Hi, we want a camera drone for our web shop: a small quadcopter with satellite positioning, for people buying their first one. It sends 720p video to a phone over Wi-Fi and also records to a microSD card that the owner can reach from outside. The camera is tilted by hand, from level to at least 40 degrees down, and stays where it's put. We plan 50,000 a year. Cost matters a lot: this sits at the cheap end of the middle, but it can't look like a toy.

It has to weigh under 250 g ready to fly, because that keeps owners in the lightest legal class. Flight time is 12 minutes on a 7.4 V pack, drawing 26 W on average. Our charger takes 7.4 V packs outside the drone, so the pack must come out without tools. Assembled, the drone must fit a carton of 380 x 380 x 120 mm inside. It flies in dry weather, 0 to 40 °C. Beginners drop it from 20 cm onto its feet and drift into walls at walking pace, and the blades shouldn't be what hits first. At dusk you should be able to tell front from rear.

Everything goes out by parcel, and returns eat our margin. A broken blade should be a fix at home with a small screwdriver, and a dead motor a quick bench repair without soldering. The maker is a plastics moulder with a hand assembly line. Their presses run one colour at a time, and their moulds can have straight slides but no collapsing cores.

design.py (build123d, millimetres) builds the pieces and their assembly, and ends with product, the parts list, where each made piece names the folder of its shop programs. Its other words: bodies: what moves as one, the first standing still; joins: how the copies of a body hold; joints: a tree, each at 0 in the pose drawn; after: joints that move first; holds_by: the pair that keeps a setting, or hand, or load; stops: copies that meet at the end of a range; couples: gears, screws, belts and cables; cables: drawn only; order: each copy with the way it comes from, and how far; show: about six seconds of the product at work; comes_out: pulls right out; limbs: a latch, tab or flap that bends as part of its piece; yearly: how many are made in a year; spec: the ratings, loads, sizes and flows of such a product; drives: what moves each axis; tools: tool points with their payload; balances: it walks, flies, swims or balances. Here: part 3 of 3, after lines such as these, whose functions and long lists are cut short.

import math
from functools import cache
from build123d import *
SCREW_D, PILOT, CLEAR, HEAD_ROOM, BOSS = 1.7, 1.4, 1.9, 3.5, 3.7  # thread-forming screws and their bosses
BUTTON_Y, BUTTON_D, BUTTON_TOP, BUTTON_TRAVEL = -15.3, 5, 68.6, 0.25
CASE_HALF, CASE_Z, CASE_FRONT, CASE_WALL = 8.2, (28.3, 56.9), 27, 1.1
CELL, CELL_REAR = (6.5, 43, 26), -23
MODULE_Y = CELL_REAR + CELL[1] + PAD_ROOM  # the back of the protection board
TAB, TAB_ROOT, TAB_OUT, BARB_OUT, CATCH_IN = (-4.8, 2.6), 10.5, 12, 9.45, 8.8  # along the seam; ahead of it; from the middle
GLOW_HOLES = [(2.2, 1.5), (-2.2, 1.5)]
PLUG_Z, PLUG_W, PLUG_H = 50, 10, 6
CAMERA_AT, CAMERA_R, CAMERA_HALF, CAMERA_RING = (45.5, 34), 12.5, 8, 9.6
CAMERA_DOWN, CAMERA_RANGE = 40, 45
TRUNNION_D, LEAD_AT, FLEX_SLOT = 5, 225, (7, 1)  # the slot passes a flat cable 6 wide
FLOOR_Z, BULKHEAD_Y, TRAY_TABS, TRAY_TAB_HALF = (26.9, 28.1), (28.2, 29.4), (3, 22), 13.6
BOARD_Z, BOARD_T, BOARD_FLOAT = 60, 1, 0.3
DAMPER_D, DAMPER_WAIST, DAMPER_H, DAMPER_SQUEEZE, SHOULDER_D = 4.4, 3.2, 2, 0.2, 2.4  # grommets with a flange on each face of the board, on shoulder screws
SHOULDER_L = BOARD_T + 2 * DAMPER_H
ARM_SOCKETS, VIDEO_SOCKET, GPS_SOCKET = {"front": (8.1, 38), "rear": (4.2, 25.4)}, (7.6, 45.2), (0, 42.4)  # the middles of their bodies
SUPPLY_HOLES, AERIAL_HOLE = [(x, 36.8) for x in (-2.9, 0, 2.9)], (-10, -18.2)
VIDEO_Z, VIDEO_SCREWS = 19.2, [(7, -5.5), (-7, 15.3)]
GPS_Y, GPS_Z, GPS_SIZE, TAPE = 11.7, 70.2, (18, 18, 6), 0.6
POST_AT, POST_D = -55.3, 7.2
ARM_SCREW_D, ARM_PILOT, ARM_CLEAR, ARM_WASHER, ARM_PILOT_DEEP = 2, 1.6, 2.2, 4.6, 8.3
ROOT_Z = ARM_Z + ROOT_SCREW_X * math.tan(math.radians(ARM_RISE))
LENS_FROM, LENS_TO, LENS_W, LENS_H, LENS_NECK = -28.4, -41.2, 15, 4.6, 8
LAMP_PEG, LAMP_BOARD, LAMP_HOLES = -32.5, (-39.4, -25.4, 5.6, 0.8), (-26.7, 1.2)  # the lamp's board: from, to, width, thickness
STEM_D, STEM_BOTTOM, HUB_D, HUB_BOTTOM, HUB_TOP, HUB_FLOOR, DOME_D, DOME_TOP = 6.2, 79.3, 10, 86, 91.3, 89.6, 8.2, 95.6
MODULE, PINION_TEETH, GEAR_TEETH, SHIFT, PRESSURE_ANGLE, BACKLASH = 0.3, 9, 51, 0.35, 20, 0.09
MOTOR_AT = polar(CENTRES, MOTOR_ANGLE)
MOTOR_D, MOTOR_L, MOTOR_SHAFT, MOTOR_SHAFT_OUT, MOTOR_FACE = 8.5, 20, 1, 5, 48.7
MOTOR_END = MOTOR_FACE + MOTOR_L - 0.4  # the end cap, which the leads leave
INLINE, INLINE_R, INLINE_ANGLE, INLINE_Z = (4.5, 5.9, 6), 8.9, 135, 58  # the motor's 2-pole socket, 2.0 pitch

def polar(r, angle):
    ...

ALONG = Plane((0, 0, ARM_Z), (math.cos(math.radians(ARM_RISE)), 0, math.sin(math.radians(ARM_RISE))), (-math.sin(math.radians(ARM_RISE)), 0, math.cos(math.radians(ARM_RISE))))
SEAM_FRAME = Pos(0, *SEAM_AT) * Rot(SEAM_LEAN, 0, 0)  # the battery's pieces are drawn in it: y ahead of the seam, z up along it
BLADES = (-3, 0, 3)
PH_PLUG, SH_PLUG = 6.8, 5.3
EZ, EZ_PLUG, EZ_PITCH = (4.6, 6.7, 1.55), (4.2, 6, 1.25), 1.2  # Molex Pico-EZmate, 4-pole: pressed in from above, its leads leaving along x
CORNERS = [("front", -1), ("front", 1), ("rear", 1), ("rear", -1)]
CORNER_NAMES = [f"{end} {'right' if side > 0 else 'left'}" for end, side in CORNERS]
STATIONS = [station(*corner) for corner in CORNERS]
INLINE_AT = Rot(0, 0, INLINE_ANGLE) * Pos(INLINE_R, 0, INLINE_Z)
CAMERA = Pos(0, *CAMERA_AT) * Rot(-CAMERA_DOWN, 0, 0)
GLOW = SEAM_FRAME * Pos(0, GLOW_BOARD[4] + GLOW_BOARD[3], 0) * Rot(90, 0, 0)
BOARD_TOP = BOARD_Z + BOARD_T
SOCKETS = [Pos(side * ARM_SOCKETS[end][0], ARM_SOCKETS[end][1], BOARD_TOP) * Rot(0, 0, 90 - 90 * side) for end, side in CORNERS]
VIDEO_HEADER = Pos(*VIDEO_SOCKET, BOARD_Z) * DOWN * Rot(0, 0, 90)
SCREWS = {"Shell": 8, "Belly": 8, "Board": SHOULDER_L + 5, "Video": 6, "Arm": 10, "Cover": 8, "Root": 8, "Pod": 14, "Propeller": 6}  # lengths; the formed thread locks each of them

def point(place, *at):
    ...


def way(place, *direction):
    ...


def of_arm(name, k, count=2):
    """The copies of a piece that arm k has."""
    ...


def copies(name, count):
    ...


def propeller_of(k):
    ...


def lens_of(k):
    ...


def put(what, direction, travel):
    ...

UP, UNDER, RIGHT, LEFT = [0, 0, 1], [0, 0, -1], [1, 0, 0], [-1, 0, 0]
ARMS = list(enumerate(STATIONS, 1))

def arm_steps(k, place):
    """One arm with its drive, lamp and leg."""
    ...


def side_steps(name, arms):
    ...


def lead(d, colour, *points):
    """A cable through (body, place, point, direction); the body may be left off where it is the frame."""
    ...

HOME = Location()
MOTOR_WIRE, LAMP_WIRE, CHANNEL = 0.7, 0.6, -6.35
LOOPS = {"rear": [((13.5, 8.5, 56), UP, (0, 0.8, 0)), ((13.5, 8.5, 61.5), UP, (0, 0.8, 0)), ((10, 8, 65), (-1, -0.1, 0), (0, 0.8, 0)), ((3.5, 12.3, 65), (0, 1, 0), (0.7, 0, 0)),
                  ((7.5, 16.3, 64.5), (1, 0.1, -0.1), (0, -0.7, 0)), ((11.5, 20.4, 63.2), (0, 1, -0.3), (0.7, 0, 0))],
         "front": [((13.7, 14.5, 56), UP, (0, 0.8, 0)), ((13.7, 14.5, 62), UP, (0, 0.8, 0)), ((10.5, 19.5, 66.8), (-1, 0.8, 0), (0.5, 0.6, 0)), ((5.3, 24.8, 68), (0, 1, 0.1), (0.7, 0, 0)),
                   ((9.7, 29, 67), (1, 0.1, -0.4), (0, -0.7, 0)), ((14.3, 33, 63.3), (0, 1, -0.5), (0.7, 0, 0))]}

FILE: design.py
def arm_leads(k, place):
    """The motor's own pair to its plug in the pod; from there and from the lamp, two pairs to the plug on the flight board."""
    (end, side), tilted, leads = CORNERS[k - 1], place * ALONG.location, []
    forward = 1 if end == "front" else -1
    mirror_x = lambda v: (side * v[0], v[1], v[2])
    for kind, s in (("motor", 1), ("motor", -1), ("lamp", 1), ("lamp", -1)):
        motor = kind == "motor"
        across, low = s * side * forward if motor else s, ROOT_Z - (4.9 if motor else 3.9)  # a lamp's plus hole is on the same side in every arm
        lane = across * (0.37 if motor else 1.05)
        colour = (("red", "blue") if k % 2 else ("white", "black"))[s < 0] if motor else ("red", "black")[s < 0]
        if motor:
            start, top = Vector(MOTOR_AT) + Vector(polar(1.6, INLINE_ANGLE - 50 * across)), (INLINE_AT * Pos(0, -across, 1 + PH_PLUG)).position
            over = Vector(top.X, top.Y) - start
            leads.append(lead(MOTOR_WIRE, colour, (place, (start.X, start.Y, MOTOR_END), UP), (place, tuple(start + over / 2 + Vector(0, 0, MOTOR_END + 4)), tuple(over)), (place, tuple(top), UNDER)))
            way_in = [(place * INLINE_AT, (0, -across, 0), UNDER), (place, (-10.3, 3 * lane + 2.2, 53.8), (-1, -0.9, -0.1)), (place, (-14.5, lane, 53.2), (-1, 0, -0.3)), (tilted, (-25, lane, CHANNEL), LEFT)]
        else:
            way_in = [(tilted, (LAMP_HOLES[0], lane, -LENS_H / 2), UNDER), (tilted, (LAMP_HOLES[0], lane, CHANNEL + 2.4), UNDER), (tilted, (LAMP_HOLES[0] - 2.4, lane, CHANNEL), LEFT)]
        shoulder, apex = (-6, -5.7) if motor else (-5.5, -5.1)
        round_boss = [(*polar(3.2, 45), shoulder, 1), (0, 3.2, apex, 0), (*polar(3.2, 135), shoulder, -1)]
        way_out = [(tilted, (POST_AT + 6.8, lane, CHANNEL), LEFT), *[(tilted, (POST_AT - 0.6 + x, across * y, z), (-1, across * turn, 0.2 * turn)) for x, y, z, turn in round_boss],
                   (tilted, (POST_AT - 8, lane, CHANNEL), LEFT), (tilted, (-82, lane, CHANNEL), LEFT), (tilted, (-87.4, across * (1.6 if motor else 2.3), CHANNEL), (-1, 0.3 * across, 0)),
                   (place, (-91.5, across * 2.6, low - 0.7), (-1, 0, 0.25)), (place, (-95, across * 2.1, low), (-1, -0.2 * across, 0.1))]
        order = (0 if motor else 2) + (s < 0)
        pole = order - 1.5
        if end == "rear":
            height = 45.7 - 1.1 * order
            way_out += [(HOME, (side * (11.5 if s < 0 else 12.2), -11, height), (0, 1, 0)), (HOME, (side * 13.1, -4.8, height), (0, 1, 0))]
        way_out += [(HOME, mirror_x([a + side * pole * b for a, b in zip(at, apart)]), mirror_x(heading)) for at, heading, apart in LOOPS[end]]
        way_out.append((SOCKETS[k - 1], (EZ[0] / 2, pole * EZ_PITCH, EZ[2] - 0.4), LEFT))
        leads.append(lead(MOTOR_WIRE if motor else LAMP_WIRE, colour, *way_in, *way_out))
    return leads


AHEAD, BACK = (0, 1, 0), (0, -1, 0)
EXIT = (0, *polar(1, LEAD_AT))
BLACK, WHITE = "#24262b plastic", "white plastic"
MOTOR_NAME = "coreless motor 8.5 x 20, shaft 1 with brass pinion of 9 teeth, module 0.3, 7.4 V 13 W, 40000 rpm under load"
BEARING_NAME = "ball bearing MR52ZZ 2 x 5 x 2.5"
SWITCH_NAME = "tactile switch 5.2 x 5.2 x 1.5, surface mount, 1.6 N, 12 V"
made = lambda folder, material, finish: {"folder": folder, "material": material, "finish": finish}
bought = lambda name, material, finish, grams: {"bought": name, "material": material, "finish": finish, "grams": grams}
TABS = [("right tab", "Battery right-1", 1), ("left tab", "Battery left-1", -1)]
SQUEEZE = 6.1

product = {
    "name": "Protocol Kaptur GPS II camera quadcopter",
    "yearly": 50000,
    "pieces": {
        "Shell right": made("shell_right", "ABS", BLACK), "Shell left": made("shell_left", "ABS", BLACK),
        "Canopy": made("canopy", "ABS", WHITE), "Visor": made("visor", "PC", "#15161a plastic"), "Belly cover": made("belly", "ABS", WHITE),
        "Tray": made("tray", "ABS", BLACK), "Power button": made("power_button", "ABS", BLACK),
        "Camera right": made("camera_right", "ABS", BLACK), "Camera left": made("camera_left", "ABS", BLACK),
        "Battery right": made("battery_right", "ABS", BLACK), "Battery left": made("battery_left", "ABS", BLACK), "Battery lens": made("battery_lens", "PC", "#d8141c plastic"),
        "Arm": made("arm", "ABS", BLACK), "Arm cover": made("arm_cover", "ABS", BLACK),

        "Front lens": made("arm_lens", "PC", "#2b5c8a plastic"), "Rear lens": made("arm_lens", "PC", "#6b3236 plastic"),
        "Pod ring": made("pod_ring", "ABS", "chrome"), "Pod cap": made("pod_cap", "ABS", BLACK), "Pod base": made("pod_base", "ABS", BLACK),
        "Leg": made("leg", "PA6", WHITE), "Guard": made("guard", "PP", WHITE),
        "Carrier": made("carrier", "PA6-GF30", BLACK), "Main gear": made("main_gear", "acetal (POM)", WHITE),
        "Rotor shaft": made("rotor_shaft", "stainless steel 420", "steel"), "Drive bush": made("drive_bush", "acetal (POM)", BLACK),
        "Propeller A": made("propeller_a", "PP", WHITE), "Propeller B": made("propeller_b", "PP", WHITE), "Hub dome": made("hub_dome", "ABS", "chrome"),
        "Flight board": made("flight_board", "FR4", "black"), "Lamp board": made("lamp_board", "FR4", "white"), "Battery lamp board": made("glow_board", "FR4", "white"),
        **{f"{use} screw": {"bought": f"TAPPING {SCREW_D}x{length}"} for use, length in SCREWS.items() if use not in ("Arm", "Board")},
        "Arm screw": {**bought(f"washer-head screw for plastics {ARM_SCREW_D} x {SCREWS['Arm']}", "steel", "zinc steel", 0.29),
                      "threads": [{"male": True, "d": ARM_SCREW_D, "pitch": -0.8, "from": [0, 0, 0], "to": [0, 0, -SCREWS["Arm"]]}]},
        "Board screw": {**bought(f"shoulder screw for plastics {SCREW_D} x {SCREWS['Board']}, shoulder {SHOULDER_D} x {SHOULDER_L}", "steel", "zinc steel", 0.32),
                        "threads": [{"male": True, "d": SCREW_D, "pitch": -0.64, "from": [0, 0, -SHOULDER_L], "to": [0, 0, -SCREWS["Board"]]}]},
        "Motor": bought(MOTOR_NAME, "steel, nickel plated", "nickel", 5.5), "Motor shaft": bought(MOTOR_NAME, "stainless steel", "steel", 0.18), "Pinion": bought(MOTOR_NAME, "brass", "brass", 0.15),
        "Motor socket": bought("in-line socket, 2-pole, 2.0 pitch, 2 A", "pa6, tinned brass pins", WHITE, 0.12), "Motor plug": bought("JST PH plug PHR-2, 2 A", "pa6, tinned bronze contacts", WHITE, 0.08),
        "Bearing outer": bought(BEARING_NAME, "bearing steel", "steel", 0.14), "Bearing inner": bought(BEARING_NAME, "bearing steel", "steel", 0.06),
        "Cell": bought("lithium polymer pouch cell 652643, 3.7 V, 700 mAh, 20 C", "foil pouch, lithium polymer", "silver foil", 16),
        "Cell pad": bought("adhesive foam pad 10 x 8 x 2.8", "foam", "black foam", 0.03), "Foam tape": bought("double-sided foam tape 8 x 3.5", "foam", "black foam", 0.01),
        "Protection module": bought("2S lithium protection module with balancer, overcurrent cut-off, thermistor and 3-pole blade socket, 7.4 V 10 A", "circuit board", "green", 1.8),
        "Battery plug": bought("3-pole blade plug, 10 A", "pa6, brass blades", "black plastic", 0.7),
        "Camera module": bought("camera module 720p with M7 lens, 3.3 V", "plastic, glass", "black", 1.2),
        "Video board": bought("Wi-Fi video transmitter board 2.4 GHz with microSD holder, 3.3 V 1.1 W", "FR4 circuit board", "green", 4),
        "Satellite module": bought("GPS receiver module 18 x 18 with patch antenna and compass, 3.3 V 0.15 W", "ceramic, circuit board", "beige", 5.5),
        "Power switch": bought(SWITCH_NAME, "pa6", "black plastic", 0.05), "Power switch stem": bought(SWITCH_NAME, "brass", "brass", 0.01),
        "Socket": bought("Molex Pico-EZmate header 78171-0004, 2 A", "lcp, gilt brass pins", "black plastic", 0.06), "Plug": bought("Molex Pico-EZmate plug 78172-0004, 2 A", "pbt, gilt bronze contacts", "black plastic", 0.05),
        "Video socket": bought("JST PH header B4B-PH-K, 2 A", "pa6, tinned brass pins", WHITE, 0.2), "Video plug": bought("JST PH plug PHR-4, 2 A", "pa6, tinned bronze contacts", WHITE, 0.15),
        "Satellite socket": bought("JST SH header BM06B-SRSS, 1 A", "pa6, tinned brass pins", WHITE, 0.1), "Satellite plug": bought("JST SH plug SHR-06V, 1 A", "pa6, tinned bronze contacts", WHITE, 0.05),
        "Damper": bought("silicone grommet 4.4 x 2.4 x 5.4, Shore A 30", "silicone", "grey rubber", 0.06), "Friction washer": bought("silicone washer 7.8 x 5.1 x 1.5, Shore A 30", "silicone", "black rubber", 0.05),
    },
    "bodies": {
        "frame": ["Shell right-1"],
        **{f"{name} rotor": [f"Rotor shaft-{k}", f"Main gear-{k}", f"Drive bush-{k}", propeller_of(k), f"Propeller screw-{k}", f"Hub dome-{k}", *of_arm("Bearing inner", k)] for k, name in enumerate(CORNER_NAMES, 1)},
        **{f"{name} motor": [f"Motor shaft-{k}", f"Pinion-{k}"] for k, name in enumerate(CORNER_NAMES, 1)},
        "camera": ["Camera right-1", "Camera left-1", "Camera module-1", *copies("Friction washer", 2)],
        "battery": ["Battery right-1", "Battery left-1", "Battery lens-1", "Battery lamp board-1", "Protection module-1", *copies("Cell", 2), *copies("Cell pad", 2)],
        "button": ["Power button-1", "Power switch stem-1"],  # the button only rests on the stem, and the switch's dome brings both back
    },
    # The wheel and the bush are pressed on knurls and the dome on its three lands; wheel and bush keep the bearings on their shoulders, and the cap's post the motor in its seat.
    # The board screws seat on their shoulders, which squeezes the grommets by a tenth. The battery's halves are welded ultrasonically.
    # A plug's "press" is the friction latch of its housing
    "joins": [
        *[join for k, _ in ARMS for join in (
            [f"Main gear-{k}", f"Rotor shaft-{k}", "press"], [f"Drive bush-{k}", f"Rotor shaft-{k}", "press"],
            [f"Motor-{k}", f"Carrier-{k}", "press"], *[[ring, f"Carrier-{k}", "press"] for ring in of_arm("Bearing outer", k)],
            [f"Hub dome-{k}", propeller_of(k), "press"], [f"Lamp board-{k}", lens_of(k), "glue"], [f"Guard-{k}", f"Leg-{k}", "snap"],
            [f"Motor socket-{k}", f"Carrier-{k}", "glue"], [f"Motor plug-{k}", f"Motor socket-{k}", "press"])],
        *[join for k, _ in ARMS for join in ([f"Socket-{k}", "Flight board-1", "solder"], [f"Plug-{k}", f"Socket-{k}", "press"])],
        ["Video socket-1", "Flight board-1", "solder"], ["Video plug-1", "Video socket-1", "press"],
        ["Satellite socket-1", "Flight board-1", "solder"], ["Satellite plug-1", "Satellite socket-1", "press"], ["Power switch-1", "Flight board-1", "solder"],
        ["Visor-1", "Canopy-1", "glue"], ["Battery plug-1", "Tray-1", "glue"], ["Camera left-1", "Camera right-1", "glue"], ["Battery left-1", "Battery right-1", "weld"],
        *[[f"Foam tape-{k}", other, "glue"] for k in (1, 2) for other in ("Satellite module-1", "Shell right-1")],
        *[[pad, cell, "glue"] for pad in copies("Cell pad", 2) for cell in copies("Cell", 2)],
    ],
    "joints": [
        *[{"name": f"{name} rotor", "type": "hinge", "on": "frame", "moves": f"{name} rotor", "at": point(place, 0, 0, HUB_BOTTOM), "axis": UP} for name, place in zip(CORNER_NAMES, STATIONS)],
        *[{"name": f"{name} motor", "type": "hinge", "on": "frame", "moves": f"{name} motor", "at": point(place, *MOTOR_AT, MOTOR_FACE), "axis": UP} for name, place in zip(CORNER_NAMES, STATIONS)],
        {"name": "camera tilt", "type": "hinge", "on": "frame", "moves": "camera", "at": [0, *CAMERA_AT], "axis": RIGHT, "range": [CAMERA_DOWN - CAMERA_RANGE, CAMERA_DOWN],
         "holds_by": ["Friction washer-1", "Shell right-1"]},  # so does the left washer on its shell; both also slip on the ball
        {"name": "battery", "type": "slide", "on": "frame", "moves": "battery", "at": [0, 0, sum(CASE_Z) / 2], "axis": BACK, "range": [0, 70], "comes_out": True,
         "after": {name: SQUEEZE for name, _, _ in TABS}, "holds_by": ["Battery right-1", "Shell right-1"]},  # both tabs hold it, each barb behind a rib of its shell
        {"name": "power button", "type": "slide", "on": "frame", "moves": "button", "at": [0, BUTTON_Y, BUTTON_TOP], "axis": UNDER, "range": [0, BUTTON_TRAVEL], "holds_by": ["Power switch stem-1", "Power switch-1"]},
    ],
    "limbs": [{"name": name, "of": half, "box": [[min(side * 1.4, side * 12.5), -3, TAB[0] - 0.2], [max(side * 1.4, side * 12.5), TAB_ROOT - 0.1, TAB[1] + 0.2]],
               "at": point(SEAM_FRAME, side * (CASE_HALF - CASE_WALL / 2), TAB_ROOT, 0), "axis": way(SEAM_FRAME, 0, 0, -side), "range": [0, SQUEEZE]} for name, half, side in TABS],
    "stops": [{"joint": "camera tilt", "at": at, "between": ["Camera right-1", "Shell right-1"]} for at in (CAMERA_DOWN - CAMERA_RANGE, CAMERA_DOWN)],
    "couples": [{"follows": f"{name} motor", "drive": f"{name} rotor", "ratio": -GEAR_TEETH / PINION_TEETH, "between": [f"Pinion-{k}", f"Main gear-{k}"]} for k, name in enumerate(CORNER_NAMES, 1)],
    # 1.8 and 2.4 mN m at the motor, through 5.67 to 1 at 90 %; 7000 rpm
    "drives": [{"joint": f"{name} rotor", "by": [f"Motor-{k}", f"Motor shaft-{k}"], "rated": 0.009, "peak": 0.012, "speed": 42000, "brake": False} for k, name in enumerate(CORNER_NAMES, 1)],
    "tools": [{"on": "Camera module-1", "at": point(CAMERA, 0, CAMERA_R, 0), "payload_kg": 0}],
    "balances": True,
    # Rails
    #   VBAT 7.4 V, 3.5 A mean, 8.5 A at most, under the pack's cut-off of 10 A: two cells, protection module, blade plug, 20 AWG leads to J1, an inner plane of the flight board.
    #   3.3 V, 0.5 A of 2: converter U4, started by the power button and held on by the processor; off, it leaves all motor gates pulled low.
    # Loads
    #   Four motors, 1.8 A each at full thrust: Q1 to Q4 with flyback diodes, sockets J2 to J5 poles 1 and 2, a pair in each arm's channel, a plug in each pod.
    #   A blocked motor would draw 7 A. The processor reads each motor's current on a 50 milliohm shunt, holds it to 2 A by the duty, also while a rotor speeds up,
    #   and stops all four when one stays at that limit for 0.5 s.
    #   Four arm lamps, 10 mA each: Q5, poles 3 and 4 of the same sockets, a second pair in the channel.
    #   Battery lamp, 12 mA: Q6, the third blade, a pair along the cells.
    #   Satellite module with compass: J6, a ribbon of six cores. Video board: J7, a ribbon of four; the camera hangs on it by a flat cable.
    #   Inertial sensor, barometer and receiver are on the flight board. The drives have no brakes or encoders.
    #   The flight program limits lean to 10 degrees, so that the guards meet a wall before the blades.
    #   The last two cables are quarter-wave aerials of 31 mm; their free ends are taped to the shells
    "cables": [
        *[wire for k, place in ARMS for wire in arm_leads(k, place)],
        *[lead(d, colour, (HOME, (blade, 32, PLUG_Z), AHEAD), (HOME, (x, y, PLUG_Z + 5.5), UP), (HOME, (x, y, BOARD_Z), UP))
          for blade, (x, y), d, colour in zip(BLADES, SUPPLY_HOLES, (1.5, 1.5, 0.8), ("red", "black", "yellow"))],
        *[lead(1.2, colour, ("battery", HOME, (x, CELL_REAR + CELL[1], z), AHEAD), ("battery", HOME, (x, MODULE_Y, z), AHEAD)) for x in (3.2, -3.2) for z, colour in ((44, "black"), (51, "red"))],
        *[lead(0.5, colour, ("battery", HOME, (side * 6.5, MODULE_Y, 55), BACK), ("battery", HOME, (side * 6.6, 18, 55.3), BACK), ("battery", HOME, (side * 6.6, CELL_REAR, 55.3), BACK),
               ("battery", SEAM_FRAME, (side * 3.6, 3, 3), (-0.4 * side, -1, -0.2)), ("battery", GLOW, (*hole, 0), UP))
          for hole, side, colour in zip(GLOW_HOLES, (1, -1), ("red", "yellow"))],
        lead(0.6, "grey", (HOME, (0, GPS_Y + GPS_SIZE[1] / 2, GPS_Z + 2.3), AHEAD), (HOME, (0, 32, 66), AHEAD), (HOME, (0, GPS_SOCKET[1] - 2.5, 69.8), AHEAD),
             (HOME, (*GPS_SOCKET, BOARD_TOP + 1 + SH_PLUG), UNDER)),
        lead(0.8, "grey", (VIDEO_HEADER, (0, 0, 1 + PH_PLUG), UP), (HOME, (9.8, 40.3, 47.3), (0.4, -1, -0.4)), (HOME, (11.6, 35.6, 41), (0, -0.2, -1)), (HOME, (11.4, 34.6, 29), (-0.1, -0.1, -1)),
             (HOME, (8, 29.5, 25.6), (-0.7, -1, 0)), (HOME, (5.6, 22.5, 24.6), (0, -1, -0.3)), (HOME, (8, 16.5, VIDEO_Z + 2.5), (0.3, -1, 0))),
        lead(0.3, "orange", ("camera", CAMERA, (0, 0.5, 0), BACK), ("camera", CAMERA, (0, *polar(7.5, LEAD_AT)), EXIT), ("camera", CAMERA, (0, *polar(CAMERA_R, LEAD_AT)), EXIT),
             (HOME, (0, 30.9, 29.5), UNDER), (HOME, (0, 27.5, 25.7), BACK), (HOME, (0, 24.3, 22), UNDER), (HOME, (0, 22.2, 18.3), BACK), (HOME, (0, 20.1, 19.9), UP),
             (HOME, (0, 18.5, VIDEO_Z + 2.3), BACK), (HOME, (0, 16.5, VIDEO_Z + 2.3), BACK)),  # its slack hangs in a loop ahead of the video board
        lead(0.6, "grey", (HOME, (*AERIAL_HOLE, BOARD_TOP), UP), (HOME, (-9.6, -20.8, 63.6), (0.2, -1, 0)), (HOME, (-8, -28, 64.5), (0.2, -1, 0.5)), (HOME, (-6, -37, 72.5), (0.2, -1, 1)),
             (HOME, (-4.5, -41.5, 77.8), (0.2, -1, 0.8))),
        lead(0.6, "grey", (HOME, (9, -9, VIDEO_Z + 0.5), BACK), (HOME, (5.6, -17, VIDEO_Z - 0.5), (-0.15, -1, 0)), (HOME, (0, -24.5, VIDEO_Z - 0.5), LEFT), (HOME, (-5.6, -16, VIDEO_Z - 0.5), AHEAD)),
    ],
    # Each arm's plug comes on its leads: it goes through the seat's window before the arm is screwed on, and hangs out of the hatch while the shells are closed.
    # It is then pressed home from above, as is the satellite module's, and the canopy shuts the hatch.
    "order": [
        *[step for k, place in ARMS for step in arm_steps(k, place)],
        side_steps("right", (2, 3)), side_steps("left", (1, 4)),
        {"group": "board", "steps": [{"put": ["Flight board-1"]}, put([*copies("Socket", 4), "Satellite socket-1"], UP, 4), put("Video socket-1", UNDER, 4), put(["Power switch-1", "Power switch stem-1"], UP, 4),
                                     put("Damper-1", RIGHT, 5), put("Damper-2", LEFT, 5), put(["Damper-3", "Damper-4"], UP, 5)]},
        {"group": "chassis", "steps": [{"put": ["Tray-1"]}, put("Battery plug-1", UP, 14), put("Video board-1", UNDER, 10), put(copies("Video screw", 2), UNDER, 8),
                                       put("@board", UP, 12), put(copies("Board screw", 4), UP, 12), put("Video plug-1", UNDER, 8)]},
        {"group": "camera", "steps": [{"put": ["Camera right-1"]}, put("Camera module-1", LEFT, 10), put("Camera left-1", LEFT, 10), put("Friction washer-1", RIGHT, 6), put("Friction washer-2", LEFT, 6)]},
        {"group": "canopy", "steps": [{"put": ["Canopy-1"]}, put("Visor-1", AHEAD, 12)]},
        {"group": "receiver", "steps": [{"put": ["Satellite module-1"]}, put(copies("Foam tape", 2), UNDER, 3)]},
        {"group": "cells", "steps": [{"put": ["Cell-1"]}, put("Cell-2", LEFT, 8), put("Cell pad-1", AHEAD, 4), put("Cell pad-2", BACK, 4)]},
        {"group": "cartridge", "steps": [{"put": ["Battery right-1"]}, put("Battery lens-1", LEFT, 8), put("Battery lamp board-1", LEFT, 8), put("Protection module-1", LEFT, 12),
                                         put("@cells", LEFT, 16), put("Battery left-1", LEFT, 12)]},
        {"put": ["@right side"]}, put("Power button-1", LEFT, 16), put("@chassis", LEFT, 20), put("@camera", LEFT, 18), put("@receiver", LEFT, 14), put("@left side", LEFT, 24),
        put("Shell screw-2", RIGHT, 24), put(["Shell screw-3", "Shell screw-4"], LEFT, 24), put([*copies("Plug", 4), "Satellite plug-1"], UP, 20),
        put("@canopy", AHEAD, 140), put("Shell screw-1", RIGHT, 24), put("Belly cover-1", UNDER, 10), put(copies("Belly screw", 4), UNDER, 12),
        put([propeller_of(k) for k, _ in ARMS], UP, 12), put(copies("Propeller screw", 4), UP, 9), put(copies("Hub dome", 4), UP, 4),
        *[put(f"Guard-{k}", way(place, 1, 0, 0), 10) for k, place in ARMS], put("@cartridge", BACK, 80),
    ],
    "show": [
        {"move": {"camera tilt": CAMERA_DOWN}, "seconds": 1},
        {"move": {"power button": BUTTON_TRAVEL}, "seconds": 0.3}, {"move": {"power button": 0}, "light": True, "seconds": 0.3},
        {"move": {f"{name} rotor": 720 * (-1) ** k for k, name in enumerate(CORNER_NAMES, 1)}, "seconds": 2, "steady": True},
        {"move": {"camera tilt": 0, **{f"{name} rotor": 2520 * (-1) ** k for k, name in enumerate(CORNER_NAMES, 1)}}, "seconds": 2.5, "steady": True},
    ],
    "spec": {"grams": 225, "size": [None, None, 104], "volts": 7.4, "watts": 26, "run_hours": 0.2,
             "loads": [*[{"on": propeller_of(k), "newtons": 1.05, "way": UP, "at": point(place, 0, 0, HUB_TOP)} for k, place in ARMS],  # full thrust
                       *[{"on": f"Shell {name}-1", "newtons": 35, "way": UNDER, "at": [side * TRAY_TAB_HALF, TRAY_TABS[0], FLOOR_Z[0]]} for name, side in (("right", 1), ("left", -1))]]},
}
